**Background**

Amateur astronomers steer a large telescope with a small one beside it, the guide scope. Many also want to photograph wide star fields through it on a light tripod. We need a guide scope that does both jobs well, made at 1,500 a year. It sells in the upper middle of its market: cost matters, but less than star images and the feel of the controls.

**Goals**

- Clear aperture at least 35 mm; focal length 150 to 200 mm; f/5 or faster.
- Star images no larger than 15 µm rms radius at 14 mm off axis.
- Focus from the stars down to 6 m, with at least 5 mm of focusing movement in reserve beyond the stars.
- Focus torque at most 0.3 N m. A setting can be read to 0.2 mm without counting turns, and locked.
- The camera can be turned to any angle to frame the picture, then held there.

**Constraints**

- Camera: M42 x 0.75 male thread (T2), sensor 55 mm behind its shoulder. Up to 1 kg, centre of mass 40 mm behind the shoulder, scope pointing anywhere.
- Mounting: 38 mm quick-release clamp with 45 degree jaws, or a 1/4-20 UNC tripod screw with at least 6 mm of thread.
- Front filter: M43 x 0.75.
- Length at most 165 mm from front edge to camera shoulder, focused fully in. Mass at most 600 g with its mounting parts.
- A whole hand may turn the focus control against either end of its travel with 3 N m; nothing may break.
- Outdoors at night, -20 to +40 °C, with dew. No immersion.
- The maker is a small optical instrument firm with machining, assembly and optical test benches. It buys from moulders, foundries, sheet-metal shops, lens makers, platers, anodisers, engravers and fastener and spring stockists.

## Design

## What the brief asks of the structure

The camera weighs 10 N, about twice as much as the scope. At 40 mm behind its shoulder it bends the tube there with 10 x 0.04 = 0.4 N m. The front end weighs only about 3 N. So the camera end should be held firmly and the light end should move.

With a 220 mm objective, focusing at 6 m needs 220²/(6000 - 220) = 8.4 mm of forward movement. With 5 mm in reserve that makes 13.4 mm. I take 17 mm.

## Four choices that set the layout

| Choice | Taken | Alternative, and why it loses |
|---|---|---|
| Optics | 220 mm air-spaced triplet, with a three-lens reducer that brings it to 180 mm and flattens the field | A plain 180 mm group. Its field curves to a radius of about a third of the focal length, 60 mm. At 14 mm off axis that is 14²/120 = 1.6 mm out of focus, a blur 1.6/4.5 = 0.36 mm across |
| What moves | Objective, at the front | A draw tube at the rear. It lifts 10 N of camera instead of 3 N, and its sliding fit takes the 0.4 N m |
| Focus drive | Six-start thread, 18 mm lead | A 0.75 mm pitch thread needs 17/0.75 = 23 turns, so a scale cannot be read directly |
| Framing | The whole tube turns in two hoops | One 10 mm hoop. With 0.2 mm of play the slack tube tips 0.2/10 = 20 mrad; two hoops, 58 mm over their faces, allow 3.4 mrad |

## Holding six lenses without pinching them

Each group is stacked against a turned seat, with spacers at the rims and a threaded retainer that takes up the scatter in thickness. The bores are 0.06 mm over the lens, about 0.05 mm once anodised. Over 40 K of cooling, aluminium closes on low-expansion glass by at most 16e-6 x 42 x 40 = 0.027 mm, so the glass stays free.

The objective retainer sits 3 mm inside its M43 thread, and the filter uses those 3 mm.

## Moving the objective straight

The guide tube carries the objective and slides in the slider's 41 mm bore. A brass pin in a keyway stops it turning. The focus ring turns a brass sleeve on the slider's thread, and the sleeve takes the front end along.

- 17 mm of travel takes 17/18 x 360 = 340 degrees. One tick of 0.1 mm is 2 degrees, or 1 mm round the 57 mm scale band. With ticks alone, up to 170 would have to be counted, so a figure is engraved at each millimetre of travel.
- A 15 N wave spring holds the focuser body's rib against the ring, so there is no end play there. Its drag is 15 N x 0.1 x 26 mm x 2 faces = 0.08 N m. The front end's weight turns the ring with only 3 x 18/2π = 9 N mm, so focus stays put.
- Both stops are faces: slider on guide-tube flange when closed, slider thread on the sleeve's lip when open.
- With friction of 0.1, thread and rib together take about 8.3 N mm for each newton of push. At 3 N m the thread therefore pushes with about 3000/8.3 = 360 N. At the closed stop this passes through the three M2 screws that join ring and sleeve. With their share of the torque they carry about 126 N each, or 126/1.8 = 70 MPa at the thread root. Their 304 stainless yields in shear at about 0.58 x 205 = 119 MPa.

The lock screw sits in the turning ring and presses on the focuser body, which cannot turn. Ring and sleeve clear the body by 0.2 mm a side, more than the play in guide and thread. So the force presses the guide tube against its bore and wedges the thread, and the whole focuser is clamped.

## Clamping the tube where the camera pulls

Each hoop has a 44.2 mm bore round a 44 mm tube, and one thumb screw. With 0.2 N m from the fingers an M4 screw presses with about 0.2/(0.2 x 0.004) = 250 N. Two screws resist sliding with at least 2 x 250 x 0.15 = 75 N, against 14 N of tube and camera pointing up.

The rear screw bears on the reducer cell, which also carries the T2 thread. Fitting a camera therefore loads no joint in the tube. The front screw bears where the slider's wall is 5 mm thick or, with the tube slid fully forward, on the main tube's end over the slider's thread. Slackened, the tube slides 4 mm between the slider's shoulder and the reducer cell's flange.

A stop screw at each end of the plate keeps the scope in a loosened clamp. With the front one alone, a scope pointing down could drop out, camera and all. The plate is 73 mm long and reaches 6 mm further past the hoops at the front than at the rear, which puts 61 mm between the heads. A front end as short as the rear one would leave 55 mm and shut out the common 60 mm clamps. The focus ring clears the plate by 0.75 mm.

## Materials and processes at 1,500 a year

Casting dies do not pay at this number, and bright red anodising needs wrought alloy. Nearly everything is cut from bar or tube.

| Pieces | Material | Process | What it asks of the shape |
|---|---|---|---|
| Shield, cells, main tube | Aluminium 6061-T6 | Turned, threaded, black anodised | Relief behind threads; threads cut 0.08 mm slack for the coat |
| Retainers, spacers, trim ring | 6061-T6 | Turned, anodised; retainer slots milled | Parallel faces |
| Slider, guide tube, focuser body | 6061-T6 | Turned, hard anodised; keyway milled | Room for the coat; round keyway end |
| Drive sleeve | Brass C360 | Turned, thread chased, blackened | Relief before the lip |
| Focus ring, collar | 6061-T6 | Turned from fluted or knurled tube, anodised, then engraved | Ribs on the largest diameter |
| Hoops | 6061-T6 | Milled, bored, red anodised | Radii where foot meets hoop |
| Plate | 6061-T6 | Milled, black anodised | Grooves open to a side cutter |
| Thumb screws, guide pin | Brass C360 | Turned; ring screws nickel plated, lock screw blackened | Relief under each knob |
| Screw tips | Acetal | Turned | Press fit in the sizes |

Brass runs on hard-anodised aluminium without galling. Lenses, the wave spring and the stainless socket and set screws are bought.

## Building it from the glass outwards

1. Stack both lens groups and tighten their retainers. Press the tips into the ring screws.
2. Drop the pin into the slider from its bore, grease the thread, screw on the sleeve and add the wave spring.
3. Screw the focuser body onto the guide tube and slip on the focus ring. Slide in the slider assembly and fit the ring's three set screws.
4. Fit the collar, turn its dot to zero with the focuser closed, and fix it. Add the lock screw, objective, trim ring, shield and main tube.
5. Bolt the hoops to the plate and fit its two stop screws. Slide the tube in from the front, screw in the reducer cell through the rear hoop, and fit the ring screws.
6. Check star focus on a collimator.

## Does it meet the brief?

| Target | Verdict |
|---|---|
| Aperture 35 mm, f/5 | Met: 40 mm, 180/40 = f/4.5 |
| Focal length 150 to 200 mm | 180 mm by design; to be tested |
| Stars 15 µm at 14 mm | Estimated 12 µm; to be tested |
| Sensor at 55 mm | By design, at 6.2 mm of draw; to be tested on the collimator |
| 6 m focus, 5 mm reserve | By design: 220²/10.8 + 220 = 4700 mm, or 4.7 m; 6.2 mm. An objective 1% short would leave 6.2 - 2.2 = 4 mm, so the lens order must limit its focal length |
| Torque 0.3 N m | Estimated 0.2 N m, depending on the grease; to be tested |
| Read to 0.2 mm, lock | Met: 0.1 mm ticks in under one turn, with a figure at each millimetre; lock screw |
| 3 N m at the stops | Met by calculation: nothing breaks, but the tube may turn in its hoops from about 75 x 0.022 = 1.7 N m |
| 1 kg camera, any angle | Met by calculation; full turn |
| Length 165 mm | Met: 148 mm |
| Mass 600 g | About 560 g, estimated; to be weighed |
| Clamp, tripod, filter | Met: 38 mm, 45 degrees; 9 mm of 1/4-20; M43 |
| Cold and dew | Glass clearance met; dew, and focus torque at -20 °C, to be tested |
| Price class | Not costed |

Weak spots, which stay open:

- The shield reaches only 23 mm ahead of the glass. One of 1.5 apertures would make the scope 185 mm long. If the dew test fails, the shield must grow; the length limit leaves it 17 mm. There are no seals.
- Fully out, the guide is engaged over 17 mm instead of 34, and the thread over 4.5 mm instead of about 9.
- Thread play is about 0.035 mm, so locking can shift focus slightly. The star needs a second look.
- The lock screw bears on a barrel wall of 1 mm; denting is to be tested. If it dents, the wall must be thicker or the screw's tip softer.
- The plate's stop screws must come out for a tripod platform wider than about 55 mm. A clamp longer than 61 mm needs one of them out, and once loosened it then keeps the scope in one direction only. The buyer must say whether such clamps count; they would need a longer plate.

design.py (build123d, millimetres) builds the pieces and their assembly, and ends with product, the parts list, where each made piece names the folder of its shop programs. Its other words: bodies: what moves as one, the first standing still; joins: how the copies of a body hold; joints: a tree, each at 0 in the pose drawn; after: joints that move first; holds_by: the pair that keeps a setting, or hand, or load; flexible: thin and springy; stops: copies that meet at the end of a range; couples: gears, screws, belts and cables; order: each copy with the way it comes from, and how far; show: about six seconds of the product at work; stands: false if it is held, hung or bolted down; mounted: what a wall, door or bench holds; tube: a soft hose that may be pinched shut; carries: the load of its use; yearly: how many are made in a year; spec: the ratings, loads, sizes and flows of such a product; turn: leaves its place by turning.

FILE: design.py
"""40 mm f/4.5 guide scope with a helical focuser, in two tube rings on a dovetail plate."""
from collections import namedtuple
from math import copysign, cos, radians, sin, sqrt, tan

from build123d import *


# Round pieces lie along their own z, front face at 0. Threads run from a mouth to a shoulder or an open end.
Thread = namedtuple("Thread", "male d mouth end pitch relief", defaults=(0.75, 1.5))
Lens = namedtuple("Lens", "glass front back rim")  # nd/Vd, radii (+: centre toward the camera), thickness at the clear diameter
EDGE, LEAD_IN = 0.25, 0.5  # broken edges, thread chamfers
FIT, COATED_FIT, GAP = 0.06, 0.1, 0.2  # play on the diameter: close fits, close fits before anodising, faces that pass
THREAD_FIT = 0.08  # each aluminium thread is cut this much slack on its diameters, to gauge 6g or 6H once anodised
SCREW_FIT = 0.06  # the brass thumb screws are cut this much under on the pitch diameter, to run free once they and their holes are coated
GLASS_FIT = 0.06  # bore over lens, 0.05 once anodised: the cells don't pinch the glass in frost
KNURL_DEPTH, DRILL_POINT = 0.2, 118

# Objective: air-spaced apochromat of 220 mm, corrected by itself; its outer lenses fit either way round
APERTURE, OBJECTIVE_D, OBJECTIVE_GAP = 40, 42, 1.5
OBJECTIVE = [Lens("1.497/81.6", 157, -157, 2), Lens("1.713/53.8", -101, 322, 5), Lens("1.497/81.6", 133, -133, 2)]
# Reducer: to 180 mm; stars focus 55 mm behind the T2 shoulder with the focuser drawn out by INFINITY
REDUCER_CLEAR, REDUCER_D, REDUCER_GAP, INFINITY = 35, 37, 2, 6.2
REDUCER = [Lens("1.713/53.8", 44, -555, 2.5), Lens("1.648/33.8", -217, 148, 7), Lens("1.713/53.8", 70, 29, 7)]
RETAINER_L, SPANNER_W, SPANNER_DEPTH = 4, 2.5, 1
SEAT_L, GLASS_LEAD, SHORT_RELIEF = 1, 0.5, 1.2  # lens seat; a retainer's thread ends just past the first rim

# Dew shield and trim ring
SHIELD_D, SHIELD_BORE, SHIELD_L, SHIELD_BEVEL = 50.5, 47, 48, 1
BAFFLES, BAFFLE_START, BAFFLE_PITCH, BAFFLE_W, BAFFLE_DEPTH = 15, 2, 0.9, 0.5, 0.25
SHIELD_THREAD = Thread(False, 48, SHIELD_L, 41)  # onto the focuser body
TRIM_D, TRIM_BORE, TRIM_L = 51, SHIELD_THREAD.d + GAP, 2

# Objective cell: it holds nothing but its glass, and comes off with a pin spanner
CELL_D, CELL_L, OBJECTIVE_AT = 46.6, 27, 7
OBJECTIVE_SEAT = OBJECTIVE_AT + sum(lens.rim for lens in OBJECTIVE) + 2 * OBJECTIVE_GAP
FILTER_THREAD = Thread(False, 43, 0, OBJECTIVE_AT + GLASS_LEAD, relief=SHORT_RELIEF)  # M43 x 0.75 filter, and the retainer
CELL_REAR = Thread(False, 43, CELL_L, OBJECTIVE_SEAT + SEAT_L, relief=SHORT_RELIEF)

# Collar: its barrel covers the focuser body; it is turned until the closed focuser reads zero, and fixed by set screws
COLLAR_D, COLLAR_W, COLLAR_L, BARREL_D, SERRATIONS = 56, 3.6, 12.3, 53.5, 192
INDEX_D, INDEX_DEPTH, INDEX_AT = 1, 0.05, 11.3  # dot that the scale is read against
COLLAR_SCREWS = (15, 75)  # degrees from the dot

# Focuser body: its hub screws onto the guide tube, and a wave spring keeps its rib against the focus ring
HUB_THREAD, HUB_NUT = Thread(True, SHIELD_THREAD.d, 0, 5.5, relief=0), Thread(False, CELL_REAR.d, 0, 7, relief=0)
HUB_BORE, HUB_L, BODY_D, BODY_BORE, RIB_D, RIB_W = 44.7, 12, 51.4, 49.4, 53.6, 2
WAVES, WAVE_T, WAVE_H, WAVE_FREE = 4, 0.35, 1.5, 2.5  # 15 N as fitted; its waves are shallow, so it spreads little in the ring

# Ring and sleeve run on the helicoid and stand clear of the body by more than the play of helicoid and guide together
# (0.03 and 0.02 a side, anodised). So the lock screw, pushing the body across, presses the guide tube against the slider's
# bore and wedges the slider in both flanks of the sleeve: objective, ring and main tube are clamped as one
FLOAT = 0.2

# Guide tube: carries the objective and runs in the slider, whose pin lies in a blind keyway that is open at the rear
GUIDE_D, GUIDE_BORE, GUIDE_L, GUIDE_CUP, GUIDE_FLANGE_W = 41, 37, 49, 14, 1.5  # the cup passes the whole beam
GUIDE_FIT = 0.09  # 0.04 once both faces are hard anodised
GUIDE_THREAD = Thread(True, CELL_REAR.d, 0, 13.5)
KEYWAY_W, KEYWAY_DEPTH, KEYWAY_SPARE = 4, 1.1, 0.5
PIN_HOLE, PIN_PLAY, PIN_L, PIN_HEAD, PIN_TOP_R = 3, 0.03, 3, 0.8, 22.4  # put in from the bore: its head is shut in by bore and keyway

# Helicoid of slider and drive sleeve: right-hand, six starts, 60 degree thread, in damping grease
LEAD, STARTS, FLANK, TRAVEL = 18, 6, 30, 17
HELIX_D, HELIX_DEPTH, HELIX_TIP, HELIX_AT, HELIX_L, CREST_PLAY = 46.8, 0.7, 1.07, 4, 9, 0.2
HELIX_ROOT, BORE_RELIEF, PIN_AT = HELIX_D - 2 * HELIX_DEPTH, HELIX_D + 2 * GAP, HELIX_AT + HELIX_L / 2
SLEEVE_D, SLEEVE_L, NUT_L, SEAT_D, SEAT_W = BODY_BORE - 2 * FLOAT, 27, 21.5, 54, 4

# Slider: its shoulder bears on the front tube ring, so the focus ring never does
SLIDER_D, SLIDER_SHOULDER = 45.2, 32.5
SLIDER_L, BULKHEAD_AT, BULKHEAD_BORE = 46, 34.5, 34  # a thick wall under the ring screw, and a light baffle
SLIDER_THREAD = Thread(True, 42, SLIDER_L, 39.5)

# Focus ring: one tick is 0.1 mm of travel
FOCUS_D, FOCUS_BORE, FOCUS_L, SCALE_W = 57, BODY_D + 2 * FLOAT, 20, 6
GRIP_D, GRIP_START, GRIP_BEVEL = 59.5, 7, 0.8
FLUTES, FLUTE_D, FLUTE_DEPTH = 100, 1.5, 0.4
TICK_STEP, TICK_L, LONG_TICK_L = 0.1, 2, 3
TICK_D, TICK_DEPTH = 1, 0.06  # round-bottomed, and cut through the anodising so that they show bright
FIGURE_W, FIGURE_H, FIGURE_CUT, FIGURE_AT, FIGURE_STEP = 1, 1.8, 0.25, 4.5, 3.5  # as deep as the ticks; the step is in degrees
# The engraver's strokes for 0 to 9, over nine points numbered like the keys of a telephone
STROKES = ["13971", "28", "136479", "1364697", "14639", "314697", "317964", "139", "4139746", "641397"]
SET_SCREWS, SET_D, SET_PITCH, SET_L, SET_AT, SET_ANGLE = 3, 2, 0.4, 4, FOCUS_L - SEAT_W / 2, -15
SOCKET_D, SOCKET_L, SET_DEPTH = 2.1, 1.4, 1.58  # holes in the sleeve, whose cones centre the screws' tips

# Lock screw, whose brass end bears on the focuser body, and ring screws with acetal tips
LOCK_THREAD, CLAMP_THREAD = Thread(True, 3, 0, 4, 0.5, 1), Thread(True, 4, 0, 10, 0.7)
LOCK_AT, LOCK_ANGLE, LOCK_KNOB_D, LOCK_KNOB_L, LOCK_TEETH = 3, 135, 4.5, 3, 24
CLAMP_ANGLE, CLAMP_KNOB_D, CLAMP_KNOB_L, CLAMP_TEETH = 146, 9, 8, 40
TIP_D, TIP_PROUD, TIP_HOLE, TIP_PRESS, TIP_DEPTH = 3, 0.6, 2, 0.1, 4  # the stem grips all along, and bottoms

# Main tube, and the reducer cell, which screws off; the rear ring screw holds it, so a T-ring's torque passes no joint
TUBE_D, TUBE_L = 44, 32
TUBE_BORE, TUBE_SOCKET = 41.3, 9
TUBE_FRONT = Thread(False, SLIDER_THREAD.d, 0, TUBE_SOCKET)
TUBE_REAR = Thread(False, SLIDER_THREAD.d, TUBE_L, TUBE_L - TUBE_SOCKET)
REDUCER_L, FLANGE_D, FLANGE_AT, FLANGE_L = 54.5, 54, 47.5, 2
REDUCER_NOSE_D, REDUCER_AT, END_BORE = 40.6, 4.5, 37
REDUCER_SEAT = REDUCER_AT + sum(lens.rim for lens in REDUCER) + 2 * REDUCER_GAP
REDUCER_MOUTH = Thread(False, 38, 0, REDUCER_AT + GLASS_LEAD, relief=SHORT_RELIEF)  # for the retainer
REDUCER_THREAD = Thread(True, TUBE_REAR.d, 17, 24.5)
T2_THREAD = Thread(True, 42, REDUCER_L, FLANGE_AT + FLANGE_L, relief=SHORT_RELIEF)  # T2 camera thread, M42 x 0.75

# Tube rings and plate
RING_D, RING_BORE, RING_W, RING_ROUND, RING_EDGE, RING_SPAN = 54, TUBE_D + GAP, 10, 1, 0.1, 48
FOOT_W, FOOT_DROP, FOOT_BLEND = 28, 30.5, 4
FOOT_SCREW_D, FOOT_SCREW_L, FOOT_SPAN, FOOT_HOLE_L = 4, 10, 20, 7.8
PLATE_L, PLATE_W, PLATE_H, PLATE_CORNER = 73, 38, 9, 3  # 38 mm quick-release dovetail, 45 degree flanks
PLATE_SHIFT = -3  # its middle lies this far ahead of the middle of the rings
GROOVE_LIP, GROOVE_DEPTH = 1.5, 3
CLEAR_D, SINK_D, SINK_DEPTH = 4.5, 8, 4.5
TRIPOD_D, TRIPOD_PITCH = 6.35, 1.27  # tripod screw 1/4-20 UNC
STOP_D, STOP_L, STOP_HEAD_D, STOP_HEAD_H, STOP_HOLE_L = 2.5, 5, 4.5, 2.5, 6.8
STOP_AT = (-36, 30)  # one at each end; a 60 mm clamp goes between the heads

# Places along the optical axis, from the mouth of the shield, with the focuser drawn out by EXTENSION
EXTENSION, CELL_X = 7, 16
AXIS_Z = STOP_HEAD_H + PLATE_H + FOOT_DROP
BODY_X, COLLAR_X = CELL_X + CELL_L, SHIELD_L + TRIM_L
GUIDE_X, FOCUS_X = BODY_X + HUB_NUT.end - GUIDE_THREAD.end, COLLAR_X + COLLAR_L + GAP
SLEEVE_X, WAVE_X = FOCUS_X + FOCUS_L - SLEEVE_L, FOCUS_X + FOCUS_L - SEAT_W - WAVE_H
CLOSED_X = GUIDE_X + GUIDE_THREAD.end + GUIDE_FLANGE_W  # closed, the slider meets the flange of the guide tube
LIP_AT = CLOSED_X + TRAVEL + HELIX_AT + HELIX_L - SLEEVE_X  # fully out, its thread meets the lip of the sleeve
KEYWAY_AT = CLOSED_X + PIN_AT - KEYWAY_SPARE - GUIDE_X
SLIDER_X = CLOSED_X + EXTENSION
PIN_X, TUBE_X = SLIDER_X + PIN_AT, SLIDER_X + SLIDER_THREAD.end
REDUCER_X = TUBE_X + TUBE_L - REDUCER_THREAD.end
PLATE_X = SLIDER_X + SLIDER_SHOULDER + (RING_W + RING_SPAN) / 2
RING_X = [PLATE_X - RING_SPAN / 2, PLATE_X + RING_SPAN / 2]

# Angles about the axis, from the far side over the top
DEGREES_PER_MM = 360 / LEAD
SCALE_START = (360 - TRAVEL * DEGREES_PER_MM) / 2
SLEEVE_ANGLE = LOCK_ANGLE + SET_ANGLE
SLIDER_ANGLE = SLEEVE_ANGLE + (SLIDER_X - SLEEVE_X + LEAD / STARTS / 2) * DEGREES_PER_MM
INDEX_ANGLE = LOCK_ANGLE + SCALE_START + EXTENSION * DEGREES_PER_MM
SET_SPACING = range(0, 360, 360 // SET_SCREWS)
TICKS = [(round(SCALE_START + k * TICK_STEP * DEGREES_PER_MM), TICK_L if k % 5 else LONG_TICK_L)
         for k in range(round(TRAVEL / TICK_STEP) + 1)]
FIGURES = [(SCALE_START + mm * DEGREES_PER_MM + (len(str(mm)) - 1 - 2 * k) * FIGURE_STEP / 2, int(digit))
           for mm in range(TRAVEL + 1) for k, digit in enumerate(str(mm))]


def relief_d(t):
    return t.d - 1.6 * t.pitch if t.male else t.d + GAP


def threaded(t):
    """The steps (diameter, to z) of a thread and of the relief at its shoulder."""
    if t.mouth < t.end:
        return [(t.d, t.end - t.relief), (relief_d(t), t.end)]
    return [(relief_d(t), t.end + t.relief), (t.d, t.mouth)]


def wall(outside, inside):
    """Sketches half the section of a turned piece from its steps (diameter, to z)."""
    def corners(steps):
        starts = [0] + [z for _, z in steps]
        return [(d / 2, z) for (d, end), start in zip(steps, starts) for z in (start, end)]
    Polygon(*corners(outside), *reversed(corners(inside)), align=None)


def rims(piece, *places):
    """The circular edges at (diameter, z)."""
    return [e for e in piece.edges().filter_by(GeomType.CIRCLE) for d, z in places
            if abs(2 * e.radius - d) + abs(e.arc_center.Z - z) < 0.001]


def radial(r, z, angle=0):
    """A place on a barrel, its z pointing outward and its x along the barrel."""
    return Rot(0, 0, angle) * Pos(r, 0, z) * Rot(0, 90, 0)


def drilled(d, depth):
    """A blind hole that ends in the drill's point."""
    Hole(d / 2, depth)
    with Locations((0, 0, -depth)):
        Cone(0, d / 2, d / 2 / tan(radians(DRILL_POINT / 2)), align=(Align.CENTER, Align.CENTER, Align.MAX), mode=Mode.SUBTRACT)


def knurled(d, teeth):
    """The section of straight-knurled stock."""
    with BuildSketch() as section:
        Circle(d / 2)
        with PolarLocations(d / 2, teeth):
            RegularPolygon(KNURL_DEPTH, 4, mode=Mode.SUBTRACT)
    return section.sketch


def fluted():
    """The section of the focus ring's grip."""
    with BuildSketch() as section:
        Circle(GRIP_D / 2)
        with PolarLocations((GRIP_D + FLUTE_D) / 2 - FLUTE_DEPTH, FLUTES):
            Circle(FLUTE_D / 2, mode=Mode.SUBTRACT)
    return section.sketch


def figure(digit):
    """The section of an engraved figure, upright along y."""
    points = [((p - 1) % 3 - 1, 1 - (p - 1) // 3) for p in map(int, STROKES[digit])]
    with BuildSketch() as section:
        for (x, y), (u, v) in zip(points, points[1:]):
            with Locations(((x + u) * FIGURE_W / 4, (y + v) * FIGURE_H / 4)):
                Rectangle(abs(u - x) * FIGURE_W / 2 + FIGURE_CUT, abs(v - y) * FIGURE_H / 2 + FIGURE_CUT)
    return section.sketch


def helicoid(floor_d, way, length):
    """The grooves of the helicoid over a length; they open outward (way 1) or inward (-1)."""
    rise, pitch = HELIX_DEPTH + GAP, LEAD / STARTS
    floor, mouth = floor_d / 2, floor_d / 2 + way * rise
    low, high = HELIX_TIP / 2, HELIX_TIP / 2 + rise * tan(radians(FLANK))
    with BuildPart() as turn:
        with BuildLine():
            Helix(LEAD, LEAD, floor)
        with BuildSketch(Plane.XZ):
            Polygon((floor, -low), (mouth, -high), (mouth, high), (floor, low), align=None)
        sweep(is_frenet=True)
    return [Pos(0, 0, k * pitch) * turn.part for k in range(-STARTS, int(length // pitch) + 2)]


def make_dew_shield():
    with BuildPart() as shield:
        with BuildSketch(Plane.XZ):
            wall([(SHIELD_D, SHIELD_L)], [(SHIELD_BORE, SHIELD_THREAD.end), *threaded(SHIELD_THREAD)])
            with Locations([(SHIELD_BORE / 2, BAFFLE_START + k * BAFFLE_PITCH) for k in range(BAFFLES)]):
                Rectangle(2 * BAFFLE_DEPTH, BAFFLE_W, align=(Align.CENTER, Align.MIN), mode=Mode.SUBTRACT)
        revolve(axis=Axis.Z)
        chamfer(rims(shield, (SHIELD_D, 0)), SHIELD_BEVEL)
        chamfer(rims(shield, (SHIELD_BORE, 0), (SHIELD_D, SHIELD_L)), EDGE)
    return shield.part


def make_trim_ring():
    with BuildPart() as ring:
        with BuildSketch(Plane.XZ):
            wall([(TRIM_D, TRIM_L)], [(TRIM_BORE, TRIM_L)])
        revolve(axis=Axis.Z)
        chamfer(rims(ring, (TRIM_D, 0), (TRIM_BORE, TRIM_L)), EDGE)
    return ring.part


def make_cell_blank():
    with BuildPart() as cell:
        with BuildSketch(Plane.XZ):
            wall([(CELL_D, CELL_L)],
                 [*threaded(FILTER_THREAD), (OBJECTIVE_D + GLASS_FIT, OBJECTIVE_SEAT), (APERTURE, CELL_REAR.end),
                  *threaded(CELL_REAR)])
        revolve(axis=Axis.Z)
        chamfer(rims(cell, (CELL_D, 0), (CELL_D, CELL_L)), EDGE)
    return cell.part


def make_objective_cell():
    with BuildPart() as cell:
        add(make_cell_blank())
        Box(2 * CELL_D, SPANNER_W, 2 * SPANNER_DEPTH, mode=Mode.SUBTRACT)
    return cell.part


def make_lens(lens, d, clear):
    """Spacers touch it at the clear diameter, at z = 0 and z = rim."""
    def face(radius, z, hollow):
        def height(r):
            return z + copysign(sqrt(radius**2 - (clear / 2)**2) - sqrt(radius**2 - r**2), radius * (r - clear / 2))
        reach = (clear if hollow else d) / 2
        arc = ThreePointArc([(r, height(r)) for r in (0, reach / 2, reach)])
        return Line(arc @ 1, (d / 2, z)) @ 1 if hollow else arc @ 1

    with BuildPart() as glass:
        with BuildSketch(Plane.XZ):
            with BuildLine() as outline:
                Line(face(lens.front, 0, lens.front < 0), face(lens.back, lens.rim, lens.back > 0))
                Line(*outline.vertices().group_by(Axis.X)[0])
            make_face()
        revolve(axis=Axis.Z)
        chamfer(glass.faces().filter_by(GeomType.CYLINDER).edges().filter_by(GeomType.CIRCLE), EDGE)
    return glass.part


def make_spacer(d, clear, length):
    with BuildPart() as spacer:
        with BuildSketch():
            Circle(d / 2)
            Circle(clear / 2, mode=Mode.SUBTRACT)
        extrude(amount=length)
    return spacer.part


def make_objective_spacer():
    return make_spacer(OBJECTIVE_D, APERTURE, OBJECTIVE_GAP)


def make_reducer_spacer():
    return make_spacer(REDUCER_D, REDUCER_CLEAR, REDUCER_GAP)


def make_retainer(d, clear):
    with BuildPart() as retainer:
        add(make_spacer(d, clear, RETAINER_L))
        chamfer(rims(retainer, (d, 0), (d, RETAINER_L)), LEAD_IN)
        Box(d, SPANNER_W, 2 * SPANNER_DEPTH, mode=Mode.SUBTRACT)
    return retainer.part


def make_objective_retainer():
    return make_retainer(FILTER_THREAD.d, APERTURE)


def make_reducer_retainer():
    return make_retainer(REDUCER_MOUTH.d, REDUCER_CLEAR)


def make_collar_blank():
    with BuildPart() as collar:
        with BuildSketch(Plane.XZ):
            wall([(COLLAR_D, COLLAR_W), (BARREL_D, COLLAR_L)],
                 [(HUB_THREAD.d + COATED_FIT, COLLAR_W), (BODY_D + GAP, COLLAR_L)])
        revolve(axis=Axis.Z)
        chamfer(rims(collar, (COLLAR_D, 0), (COLLAR_D, COLLAR_W)), EDGE)
    return collar.part


def make_collar():
    with BuildPart() as collar:
        add(make_collar_blank())
        extrude(knurled(COLLAR_D, SERRATIONS), COLLAR_L, mode=Mode.INTERSECT)
        with Locations([radial(COLLAR_D / 2, COLLAR_W / 2, angle) for angle in COLLAR_SCREWS]):
            Hole(SET_D / 2, SET_L + 1)
        with Locations(radial(BARREL_D / 2, INDEX_AT)):
            drilled(INDEX_D, INDEX_DEPTH)
    return collar.part


def make_focuser_body():
    shoulder, end = COLLAR_X + COLLAR_W - BODY_X, WAVE_X - BODY_X
    with BuildPart() as body:
        with BuildSketch(Plane.XZ):
            wall([(HUB_THREAD.d, shoulder), (BODY_D, end - RIB_W), (RIB_D, end)],
                 [(HUB_NUT.d, HUB_NUT.end), (HUB_BORE, HUB_L), (BODY_BORE, end)])
        revolve(axis=Axis.Z)
        chamfer(rims(body, (HUB_THREAD.d, 0)), LEAD_IN)
        chamfer(rims(body, (BODY_D, shoulder), (HUB_BORE, HUB_L), (BODY_BORE, end)), EDGE)
    return body.part


def make_wave_spring():
    def wave(d):
        rise = (WAVE_H - WAVE_T) / 2
        return Edge.make_spline([(d / 2 * cos(a), d / 2 * sin(a), rise + rise * cos(WAVES * a))
                                 for a in map(radians, range(0, 360, 5))], periodic=True)

    with BuildPart() as spring:
        extrude(Face.make_surface_from_curves(wave(BODY_BORE), wave(RIB_D)), WAVE_T, dir=(0, 0, 1))
    return spring.part


def make_guide_blank():
    with BuildPart() as guide:
        with BuildSketch(Plane.XZ):
            wall([*threaded(GUIDE_THREAD), (HUB_BORE - COATED_FIT, GUIDE_THREAD.end + GUIDE_FLANGE_W),
                  (GUIDE_D - GUIDE_FIT, GUIDE_L)], [(APERTURE, GUIDE_CUP), (GUIDE_BORE, GUIDE_L)])
        revolve(axis=Axis.Z)
        chamfer(rims(guide, (GUIDE_THREAD.d, 0), (GUIDE_D - GUIDE_FIT, GUIDE_L)), LEAD_IN)
    return guide.part


def make_guide_tube():
    with BuildPart() as guide:
        add(make_guide_blank())
        with BuildSketch(Plane(radial((GUIDE_D - GUIDE_FIT) / 2, GUIDE_L))):
            SlotCenterToCenter(2 * (GUIDE_L - KEYWAY_AT), KEYWAY_W)
        extrude(amount=-KEYWAY_DEPTH, mode=Mode.SUBTRACT)
    return guide.part


def make_guide_pin():
    with BuildPart() as pin:
        with BuildSketch(Plane.XZ):
            wall([(PIN_HOLE - PIN_PLAY, PIN_L - PIN_HEAD), (KEYWAY_W - FIT, PIN_L)], [(0, PIN_L)])
        revolve(axis=Axis.Z)
        chamfer(rims(pin, (PIN_HOLE - PIN_PLAY, 0)), EDGE)
    return pin.part

def make_slider_blank():
    with BuildPart() as slider:
        with BuildSketch(Plane.XZ):
            wall([(TUBE_D, HELIX_AT), (HELIX_D, HELIX_AT + HELIX_L), (SLIDER_D, SLIDER_SHOULDER), (TUBE_D, SLIDER_THREAD.end),
                  *threaded(SLIDER_THREAD)], [(GUIDE_D, BULKHEAD_AT), (BULKHEAD_BORE, SLIDER_L)])
        revolve(axis=Axis.Z)
        chamfer(rims(slider, (SLIDER_THREAD.d, SLIDER_L), (HELIX_D, HELIX_AT)), LEAD_IN)
        chamfer(rims(slider, (GUIDE_D, 0), (TUBE_D, SLIDER_THREAD.end)), EDGE)
    return slider.part


def make_slider():
    with BuildPart() as slider:
        add(make_slider_blank())
        for groove in helicoid(HELIX_ROOT, 1, HELIX_AT + HELIX_L):
            add(groove, mode=Mode.SUBTRACT)
        with Locations(radial(HELIX_D / 2, PIN_AT)):
            Hole(PIN_HOLE / 2, HELIX_D / 2)
    return slider.part


def make_sleeve_blank():
    with BuildPart() as sleeve:
        with BuildSketch(Plane.XZ):
            wall([(SLEEVE_D, SLEEVE_L - SEAT_W), (SEAT_D - FIT, SLEEVE_L)],
                 [(HELIX_ROOT + CREST_PLAY, NUT_L), (BORE_RELIEF, LIP_AT), (SLIDER_D + 2 * FLOAT, SLEEVE_L)])
        revolve(axis=Axis.Z)
        chamfer(rims(sleeve, (HELIX_ROOT + CREST_PLAY, 0)), LEAD_IN)
        chamfer(rims(sleeve, (SLEEVE_D, 0), (SEAT_D - FIT, SLEEVE_L - SEAT_W)), EDGE)
    return sleeve.part

def make_drive_sleeve():
    """Its lip ends the travel and keeps dust out of the helicoid."""
    with BuildPart() as sleeve:
        add(make_sleeve_blank())
        for groove in helicoid(HELIX_D + CREST_PLAY, -1, NUT_L):
            add(groove, mode=Mode.SUBTRACT)
        with BuildSketch(Plane.XY.offset(SLEEVE_L)):
            Circle(SLEEVE_D / 2)
            Circle(SLIDER_D / 2 + FLOAT, mode=Mode.SUBTRACT)
        extrude(amount=LIP_AT - SLEEVE_L)
        with Locations([radial(SEAT_D / 2, SLEEVE_L - SEAT_W / 2, angle) for angle in SET_SPACING]):
            drilled(SOCKET_D, SOCKET_L)
    return sleeve.part


def make_focus_blank():
    with BuildPart() as ring:
        with BuildSketch(Plane.XZ):
            wall([(FOCUS_D, GRIP_START), (GRIP_D, FOCUS_L)], [(FOCUS_BORE, WAVE_X - RIB_W - FOCUS_X), (SEAT_D, FOCUS_L)])
            Polygon((FOCUS_D / 2, SCALE_W), (GRIP_D / 2, GRIP_START), (FOCUS_D / 2, GRIP_START), align=None)
        revolve(axis=Axis.Z)
        chamfer(rims(ring, (GRIP_D, FOCUS_L)), GRIP_BEVEL)
        chamfer(rims(ring, (FOCUS_D, 0), (SEAT_D, FOCUS_L)), EDGE)
    return ring.part


def make_focus_ring():
    with BuildPart() as ring:
        add(make_focus_blank())
        for angle, digit in FIGURES:  # upright when seen from the camera
            place = radial(FOCUS_D / 2, FIGURE_AT, angle) * Rot(0, 0, -90)
            extrude(place * figure(digit), TICK_DEPTH, both=True, mode=Mode.SUBTRACT)
        extrude(fluted(), FOCUS_L, mode=Mode.INTERSECT)
        for length in (TICK_L, LONG_TICK_L):
            with BuildSketch():
                with Locations([Rot(0, 0, angle) for angle, long in TICKS if long == length]):
                    with Locations(((FOCUS_D + TICK_D) / 2 - TICK_DEPTH, 0)):
                        Circle(TICK_D / 2)
            extrude(amount=length, mode=Mode.SUBTRACT)
        with Locations(radial(FOCUS_D / 2, LOCK_AT)):
            Hole(LOCK_THREAD.d / 2, LOCK_THREAD.end)
        with Locations([radial(GRIP_D / 2, SET_AT, SET_ANGLE + angle) for angle in SET_SPACING]):
            Hole(SET_D / 2, SET_L)
    return ring.part


def make_main_tube():
    with BuildPart() as tube:
        with BuildSketch(Plane.XZ):
            wall([(TUBE_D, TUBE_L)], [*threaded(TUBE_FRONT), (TUBE_BORE, TUBE_REAR.end), *threaded(TUBE_REAR)])
        revolve(axis=Axis.Z)
        chamfer(rims(tube, (TUBE_D, 0), (TUBE_D, TUBE_L)), EDGE)
    return tube.part


def make_reducer_cell():
    """Lens cell, flange and camera thread in one; the flange keeps the tube from sliding forward out of its rings."""
    with BuildPart() as cell:
        with BuildSketch(Plane.XZ):
            wall([(REDUCER_NOSE_D, REDUCER_THREAD.mouth), *threaded(REDUCER_THREAD), (TUBE_D, FLANGE_AT),
                  (FLANGE_D, T2_THREAD.end), *threaded(T2_THREAD)],
                 [*threaded(REDUCER_MOUTH), (REDUCER_D + GLASS_FIT, REDUCER_SEAT), (REDUCER_CLEAR, REDUCER_SEAT + 2 * SEAT_L),
                  (END_BORE, REDUCER_L)])
        revolve(axis=Axis.Z)
        chamfer(rims(cell, (REDUCER_THREAD.d, REDUCER_THREAD.mouth), (T2_THREAD.d, REDUCER_L)), LEAD_IN)
        chamfer(rims(cell, (REDUCER_NOSE_D, 0), (TUBE_D, REDUCER_THREAD.end), (FLANGE_D, FLANGE_AT), (FLANGE_D, T2_THREAD.end),
                     (END_BORE, REDUCER_L)), EDGE)
    return cell.part


def make_thumb_blank(thread, knob_d, knob_l, seat):
    top = thread.end + knob_l
    with BuildPart() as screw:
        with BuildSketch(Plane.XZ):
            wall([*threaded(thread), (knob_d, top)], [(0, top)])
        revolve(axis=Axis.Z)
        chamfer(rims(screw, (thread.d, 0), (knob_d, thread.end), (knob_d, top)), EDGE)
        if seat:
            Hole(TIP_HOLE / 2, seat)
    return screw.part


def make_thumb_screw(thread, knob_d, knob_l, teeth, seat=0):
    with BuildPart() as screw:
        add(make_thumb_blank(thread, knob_d, knob_l, seat))
        extrude(knurled(knob_d, teeth), thread.end + knob_l, mode=Mode.INTERSECT)
    return screw.part


def make_lock_screw():
    return make_thumb_screw(LOCK_THREAD, LOCK_KNOB_D, LOCK_KNOB_L, LOCK_TEETH)


def make_ring_screw():
    return make_thumb_screw(CLAMP_THREAD, CLAMP_KNOB_D, CLAMP_KNOB_L, CLAMP_TEETH, TIP_DEPTH)


def make_screw_tip():
    end = TIP_PROUD + TIP_DEPTH
    with BuildPart() as tip:
        with BuildSketch(Plane.XZ):
            wall([(TIP_D, TIP_PROUD), (TIP_HOLE + TIP_PRESS, end)], [(0, end)])
        revolve(axis=Axis.Z)
        chamfer(rims(tip, (TIP_HOLE + TIP_PRESS, end)), EDGE)
    return tip.part


def ring_outline():
    with BuildSketch() as outline:
        Circle(RING_D / 2)
        Rectangle(FOOT_W, FOOT_DROP, align=(Align.CENTER, Align.MAX))
        fillet([v for v in outline.vertices() if -FOOT_DROP < v.Y < 0 and abs(v.X) < RING_BORE / 2], FOOT_BLEND)
    return outline.sketch


def make_tube_ring():
    with BuildPart() as ring:
        extrude(ring_outline(), RING_W / 2, both=True)
        faces = ring.faces().filter_by(Axis.Z)
        fillet([e for e in faces.edges() if e.center().Y > EDGE - FOOT_DROP], RING_ROUND)
        Hole(RING_BORE / 2)
        chamfer(rims(ring, (RING_BORE, -RING_W / 2), (RING_BORE, RING_W / 2)), RING_EDGE)
        with Locations(radial(RING_D / 2, 0, CLAMP_ANGLE)):
            Hole(CLAMP_THREAD.d / 2, RING_W)
        with Locations(Plane.XZ.offset(FOOT_DROP)):
            with GridLocations(FOOT_SPAN, 0, 2, 1):
                Hole(FOOT_SCREW_D / 2, FOOT_HOLE_L)
    return ring.part


def make_dovetail_plate():
    edge, top = PLATE_W / 2, GROOVE_LIP + GROOVE_DEPTH
    with BuildPart() as plate:
        with BuildSketch():
            with Locations((PLATE_SHIFT, 0)):
                RectangleRounded(PLATE_L, PLATE_W, PLATE_CORNER)
        extrude(amount=PLATE_H)
        with BuildSketch(Plane.YZ):
            Polygon((edge, GROOVE_LIP), (edge, top), (edge - GROOVE_DEPTH, top), align=None)
            mirror(about=Plane.YZ)
        extrude(amount=PLATE_L, both=True, mode=Mode.SUBTRACT)
        with Locations(Rot(180, 0, 0)):
            Hole(TRIPOD_D / 2)
            with GridLocations(RING_SPAN, FOOT_SPAN, 2, 2):
                CounterBoreHole(CLEAR_D / 2, SINK_D / 2, SINK_DEPTH)
            with Locations([(x, 0) for x in STOP_AT]):
                Hole(STOP_D / 2, STOP_HOLE_L)
    return plate.part


def make_socket_screw(d, length, key, head_d=0):
    """ISO 4762 cap screw, or ISO 4026 set screw if it has no head."""
    top = d if head_d else 0
    with BuildPart() as screw:
        Cylinder(d / 2, length, align=(Align.CENTER, Align.CENTER, Align.MAX))
        chamfer(rims(screw, (d, -length)), 0.12 * d)
        if head_d:
            Cylinder(head_d / 2, top, align=(Align.CENTER, Align.CENTER, Align.MIN))
            chamfer(rims(screw, (head_d, top)), 0.1 * d)
        with BuildSketch(Plane.XY.offset(top)):
            RegularPolygon(key / 2, 6, major_radius=False)
        extrude(amount=-d / 2, mode=Mode.SUBTRACT)
    return screw.part


def on_axis(x, angle=0):
    """A place on the optical axis, its z toward the camera."""
    return Plane((x, 0, AXIS_Z), x_dir=outward(angle), z_dir=(1, 0, 0)).location


def outward(angle):
    return [0, cos(radians(angle)), sin(radians(angle))]


def stack(x, lenses, gap):
    """The places of the lenses, and of the spacers between them."""
    fronts = [x + sum(lens.rim + gap for lens in lenses[:k]) for k in range(len(lenses))]
    return [on_axis(front) for front in fronts], [on_axis(front - gap) for front in fronts[1:]]


# Set screws: the place along the axis, the radius of the tip, and the angle; those of the focus ring come first
SET_PLACES = [*[(FOCUS_X + SET_AT, SEAT_D / 2 - SET_DEPTH, SLEEVE_ANGLE + angle) for angle in SET_SPACING],
              *[(COLLAR_X + COLLAR_W / 2, HUB_THREAD.d / 2, INDEX_ANGLE + angle) for angle in COLLAR_SCREWS]]

if __name__ == "__main__":
    objective, objective_gaps = stack(CELL_X + OBJECTIVE_AT, OBJECTIVE, OBJECTIVE_GAP)
    reducer, reducer_gaps = stack(REDUCER_X + REDUCER_AT, REDUCER, REDUCER_GAP)
    clamps = [on_axis(x) * radial(TUBE_D / 2, 0, CLAMP_ANGLE) for x in RING_X]
    underside = Pos(PLATE_X, 0, STOP_HEAD_H) * Rot(180, 0, 0)
    feet = [underside * spot * Pos(0, 0, -SINK_DEPTH) for spot in GridLocations(RING_SPAN, FOOT_SPAN, 2, 2)]
    sockets = [on_axis(x) * radial(r + SET_L, 0, angle) for x, r, angle in SET_PLACES]
    ring, ring_screw, tip = make_tube_ring(), make_ring_screw(), make_screw_tip()
    assembly = Compound(children=[
        Pos(PLATE_X, 0, STOP_HEAD_H) * make_dovetail_plate(),  # Dovetail plate-1
        *[on_axis(x) * ring for x in RING_X],  # Tube ring
        *[place * make_socket_screw(FOOT_SCREW_D, FOOT_SCREW_L, 3, 7) for place in feet],  # Foot screw
        *[underside * Pos(x, 0) * make_socket_screw(STOP_D, STOP_L, 2, STOP_HEAD_D) for x in STOP_AT],  # Stop screw
        *[place * Pos(0, 0, TIP_PROUD) * ring_screw for place in clamps],  # Ring screw
        on_axis(FOCUS_X) * radial(BODY_D / 2, LOCK_AT, LOCK_ANGLE) * make_lock_screw(),  # Lock screw-1
        *[place * tip for place in clamps],  # Screw tip
        on_axis(0) * make_dew_shield(),  # Dew shield-1
        on_axis(SHIELD_L) * make_trim_ring(),  # Trim ring-1
        on_axis(CELL_X, 90) * make_objective_cell(),  # Objective cell-1
        on_axis(CELL_X + OBJECTIVE_AT - RETAINER_L, 90) * make_objective_retainer(),  # Objective retainer-1
        objective[0] * make_lens(OBJECTIVE[0], OBJECTIVE_D, APERTURE),  # Objective front lens-1
        objective[1] * make_lens(OBJECTIVE[1], OBJECTIVE_D, APERTURE),  # Objective middle lens-1
        objective[2] * make_lens(OBJECTIVE[2], OBJECTIVE_D, APERTURE),  # Objective rear lens-1
        *[place * make_objective_spacer() for place in objective_gaps],  # Objective spacer
        on_axis(COLLAR_X, INDEX_ANGLE) * make_collar(),  # Collar-1
        on_axis(GUIDE_X, SLIDER_ANGLE) * make_guide_tube(),  # Guide tube-1
        on_axis(SLIDER_X, SLIDER_ANGLE) * make_slider(),  # Slider-1
        on_axis(SLEEVE_X, SLEEVE_ANGLE) * make_drive_sleeve(),  # Drive sleeve-1
        on_axis(FOCUS_X, LOCK_ANGLE) * make_focus_ring(),  # Focus ring-1
        *[place * make_socket_screw(SET_D, SET_L, 0.9) for place in sockets],  # Set screw
        on_axis(BODY_X) * make_focuser_body(),  # Focuser body-1
        on_axis(WAVE_X) * make_wave_spring(),  # Wave spring-1
        on_axis(PIN_X) * radial(PIN_TOP_R, 0, SLIDER_ANGLE) * Rot(180, 0, 0) * make_guide_pin(),  # Guide pin-1
        on_axis(TUBE_X) * make_main_tube(),  # Main tube-1
        on_axis(REDUCER_X) * make_reducer_cell(),  # Reducer cell-1
        on_axis(REDUCER_X + REDUCER_AT - RETAINER_L) * make_reducer_retainer(),  # Reducer retainer-1
        reducer[0] * make_lens(REDUCER[0], REDUCER_D, REDUCER_CLEAR),  # Reducer front lens-1
        reducer[1] * make_lens(REDUCER[1], REDUCER_D, REDUCER_CLEAR),  # Reducer middle lens-1
        reducer[2] * make_lens(REDUCER[2], REDUCER_D, REDUCER_CLEAR),  # Reducer rear lens-1
        *[place * make_reducer_spacer() for place in reducer_gaps],  # Reducer spacer
    ])

ALUMINIUM, BRASS, ACETAL = "aluminium 6061-T6", "brass C360", "acetal (POM)"
BLACK, RED = "#151517 anodised aluminium", "#d8321e anodised aluminium"
BLACKENED = "#1c1b19 blackened brass"
CLOSED, OPEN = -EXTENSION * DEGREES_PER_MM, (TRAVEL - EXTENSION) * DEGREES_PER_MM
FORWARD = RING_X[1] + RING_W / 2 - REDUCER_X - FLANGE_AT
TURNS_OUT = 7  # a thumb screw has left its thread
FRONT, REAR, DOWN = [-1, 0, 0], [1, 0, 0], [0, 0, -1]
THREADS = {
    "Dew shield": [SHIELD_THREAD],
    "Objective cell": [FILTER_THREAD, CELL_REAR],
    "Objective retainer": [Thread(True, FILTER_THREAD.d, 0, RETAINER_L, relief=0)],
    "Slider": [SLIDER_THREAD],
    "Guide tube": [GUIDE_THREAD],
    "Main tube": [TUBE_FRONT, TUBE_REAR],
    "Focuser body": [HUB_THREAD, HUB_NUT],
    "Reducer cell": [REDUCER_MOUTH, REDUCER_THREAD, T2_THREAD],
    "Reducer retainer": [Thread(True, REDUCER_MOUTH.d, 0, RETAINER_L, relief=0)],
    "Lock screw": [LOCK_THREAD],
    "Ring screw": [CLAMP_THREAD],
}


def tapped(d, pitch, outer, inner, z, angle=0):
    """A radial tapped hole between two diameters."""
    ends = [list(radial(across / 2, z, angle).position) for across in (outer, inner)]
    return {"male": False, "d": d, "pitch": pitch, "from": ends[0], "to": ends[1]}


def made(name, finish=BLACK, material=ALUMINIUM, holes=()):
    threads = [{"male": t.male, "d": t.d, "pitch": t.pitch, "from": [0, 0, t.mouth],
                "to": [0, 0, t.end + copysign(t.relief, t.mouth - t.end)]} for t in THREADS.get(name, [])]
    return {name: {"folder": name.lower().replace(" ", "_"), "material": material, "finish": finish,
                   "threads": [*threads, *holes]}}


def glass(group, lenses, d, clear):
    return {f"{group} {place} lens": {"bought": f"coated lens {d} mm +0/-0.02, glass {lens.glass}, radii {lens.front} and "
                                                f"{lens.back}, {lens.rim} thick at {clear} across",
                                      "material": "glass", "finish": "clear"}
            for place, lens in zip(("front", "middle", "rear"), lenses)}


def optics(group):
    """A lens cell and what it holds, from the seat forward."""
    return [f"{group} {part}"
            for part in ("cell-1", "rear lens-1", "spacer-2", "middle lens-1", "spacer-1", "front lens-1", "retainer-1")]


def put(copy, way, travel, **more):
    return {"put": [copy], "from": way, "travel": travel, **more}


def thumb_joint(name, on, x, angle, thread):
    return {"name": name, "type": "screw", "on": on, "moves": name, "at": [x, 0, AXIS_Z], "axis": outward(angle),
            "pitch": thread.pitch, "range": [0, 360 * TURNS_OUT], "comes_out": True}


product = {
    "name": "40 mm f/4.5 guide scope in tube rings",
    "yearly": 1500,

    "pieces": {
        **made("Dovetail plate"),
        **made("Tube ring", RED, holes=[tapped(CLAMP_THREAD.d, CLAMP_THREAD.pitch, RING_D, RING_BORE, 0, CLAMP_ANGLE)]),
        **made("Ring screw", "nickel", BRASS),
        **made("Lock screw", BLACKENED, BRASS),
        **made("Screw tip", "white plastic", ACETAL),
        **made("Dew shield"),
        **made("Trim ring", RED),
        **made("Objective cell"),
        **made("Objective retainer"),
        **made("Objective spacer"),
        **made("Collar", holes=[tapped(SET_D, SET_PITCH, COLLAR_D, HUB_THREAD.d + COATED_FIT, COLLAR_W / 2, a) for a in COLLAR_SCREWS]),
        **made("Slider"),
        **made("Drive sleeve", BLACKENED, BRASS),
        **made("Focus ring", holes=[tapped(LOCK_THREAD.d, LOCK_THREAD.pitch, FOCUS_D, FOCUS_BORE, LOCK_AT),
                                    *[tapped(SET_D, SET_PITCH, GRIP_D, SEAT_D, SET_AT, SET_ANGLE + a) for a in SET_SPACING]]),
        **made("Focuser body"),
        **made("Guide tube"),
        **made("Guide pin", "brass", BRASS),
        **made("Main tube"),
        **made("Reducer cell"),
        **made("Reducer retainer"),
        **made("Reducer spacer"),
        **glass("Objective", OBJECTIVE, OBJECTIVE_D, APERTURE),
        **glass("Reducer", REDUCER, REDUCER_D, REDUCER_CLEAR),
        "Wave spring": {"bought": f"wave spring washer {RIB_D} x {BODY_BORE} x {WAVE_T}, {WAVES} waves, free height {WAVE_FREE}, 15 N",
                        "material": "stainless spring steel 301", "finish": "stainless steel", "flexible": True},
        "Foot screw": {"bought": f"ISO4762 M{FOOT_SCREW_D}x{FOOT_SCREW_L}", "finish": "stainless steel"},
        "Stop screw": {"bought": f"ISO4762 M{STOP_D}x{STOP_L}", "finish": "stainless steel"},
        "Set screw": {"bought": f"ISO4026 M{SET_D}x{SET_L}", "material": "stainless steel 304", "finish": "blackened steel"},
    },
    "bodies": {
        "bracket": ["Dovetail plate-1", "Tube ring-1", "Tube ring-2"],
        "tube": ["Main tube-1", "Slider-1", "Guide pin-1", *optics("Reducer")],
        "focus ring": ["Focus ring-1", "Drive sleeve-1", "Set screw-1", "Set screw-2", "Set screw-3"],
        "front group": ["Guide tube-1", "Focuser body-1", "Wave spring-1", "Collar-1", "Set screw-4", "Set screw-5",
                        "Trim ring-1", "Dew shield-1", *optics("Objective")],
        "front clamp": ["Ring screw-1", "Screw tip-1"],
        "rear clamp": ["Ring screw-2", "Screw tip-2"],
        "lock": ["Lock screw-1"],
    },
    # Set screws and the threads of slider and focuser body also get thread locker
    "joins": [["Screw tip-1", "Ring screw-1", "press"], ["Screw tip-2", "Ring screw-2", "press"]],
    "joints": [
        thumb_joint("front clamp", "bracket", RING_X[0], CLAMP_ANGLE, CLAMP_THREAD),
        thumb_joint("rear clamp", "bracket", RING_X[1], CLAMP_ANGLE, CLAMP_THREAD),
        # The tube turns without end, and both ring screws hold it
        {"name": "framing", "type": "turn-slide", "on": "bracket", "moves": "tube", "at": [PLATE_X, 0, AXIS_Z], "axis": REAR,
         "range": {"slide": [FORWARD, 0], "turn": [-180, 180]},
         "after": {"front clamp": 180, "rear clamp": 180}, "holds_by": ["Screw tip-1", "Slider-1"]},
        {"name": "draw", "type": "slide", "on": "tube", "moves": "front group", "at": [PIN_X, 0, AXIS_Z], "axis": FRONT,
         "range": [-EXTENSION, TRAVEL - EXTENSION]},
        {"name": "focus", "type": "hinge", "on": "front group", "moves": "focus ring", "at": [PIN_X, 0, AXIS_Z],
         "axis": FRONT, "range": [CLOSED, OPEN], "after": {"lock": 180}, "holds_by": ["Lock screw-1", "Focuser body-1"]},
        thumb_joint("lock", "focus ring", FOCUS_X + LOCK_AT, LOCK_ANGLE, LOCK_THREAD),
    ],
    # The slider stands still: the sleeve climbs along it and takes the front group with it
    "couples": [{"follows": "draw", "drive": "focus", "ratio": LEAD / 360, "starts": STARTS,
                 "between": ["Slider-1", "Drive sleeve-1"]}],

    "stops": [{"joint": "focus", "at": CLOSED, "between": ["Guide tube-1", "Slider-1"]},
              {"joint": "focus", "at": OPEN, "between": ["Drive sleeve-1", "Slider-1"]},
              {"joint": "framing.slide", "at": FORWARD, "between": ["Reducer cell-1", "Tube ring-2"]},
              {"joint": "framing.slide", "at": 0, "between": ["Slider-1", "Tube ring-1"]}],
    "order": [
        *[{"group": group.lower(), "steps": [{"put": optics(group)[:1]}, *[put(copy, FRONT, 30) for copy in optics(group)[1:]]]}
          for group in ("Objective", "Reducer")],
        *[{"group": f"tipped screw {k}", "steps": [{"put": [f"Ring screw-{k}"]}, put(f"Screw tip-{k}", outward(CLAMP_ANGLE + 180), 6)]}
          for k in (1, 2)],
        {"group": "helicoid", "steps": [
            {"put": ["Slider-1"]},
            {"put": ["Guide pin-1"], "path": [[-PIN_L * v for v in outward(SLIDER_ANGLE)], [-15, 0, 0]]},
            put("Drive sleeve-1", REAR, 3 * LEAD, lead=LEAD, at=[PIN_X, 0, AXIS_Z]),
            put("Wave spring-1", FRONT, 25),
        ]},
        {"group": "telescope", "steps": [
            {"put": ["Guide tube-1"]},
            put("Focuser body-1", FRONT, 45),
            put("Focus ring-1", FRONT, 50),
            put("@helicoid", REAR, 35),
            put("Collar-1", FRONT, 30),
            *[put(f"Set screw-{k}", outward(angle), 6) for k, (_, _, angle) in enumerate(SET_PLACES, 1)],
            put("Lock screw-1", outward(LOCK_ANGLE), 6),
            put("@objective", FRONT, 10),
            put("Trim ring-1", FRONT, 40),
            put("Dew shield-1", FRONT, 40),
            put("Main tube-1", REAR, 10),
        ]},
        {"put": ["Dovetail plate-1"]},
        {"put": ["Tube ring-1", "Tube ring-2"], "from": [0, 0, 1], "travel": 10},
        {"put": [f"Foot screw-{k}" for k in (1, 2, 3, 4)], "from": DOWN, "travel": 20},
        {"put": ["Stop screw-1", "Stop screw-2"], "from": DOWN, "travel": 10},
        put("@telescope", FRONT, 50),
        put("@reducer", REAR, 50),
        put("@tipped screw 1", outward(CLAMP_ANGLE), 10),
        put("@tipped screw 2", outward(CLAMP_ANGLE), 10),
    ],
    "show": [
        {"move": {"front clamp": 180, "rear clamp": 180, "lock": 180}, "seconds": 0.7},
        {"move": {"framing.turn": -45}, "seconds": 0.9},
        {"move": {"front clamp": 0, "rear clamp": 0}, "seconds": 0.5},
        {"move": {"focus": OPEN}, "seconds": 1.2},
        {"move": {"focus": CLOSED}, "seconds": 1.8},
        {"move": {"focus": CLOSED + INFINITY * DEGREES_PER_MM}, "seconds": 0.6},
        {"move": {"lock": 0}, "seconds": 0.5},
    ],
    "carries": [{"on": ["Reducer cell-1"], "newtons": 10}],
    "stands": False,
    "mounted": ["Dovetail plate-1"],
    "spec": {"grams": 525, "mates": [["Reducer cell-1", "M42x0.75"], ["Dovetail plate-1", "1/4-20"]],
             "work": [{"drive": "focus", "by": "finger", "out": "draw", "travel": TRAVEL, "newtons": 3}],
             "loads": [{"joint": "focus", "newton_metres": 3}]},  # a whole hand against the stops
}
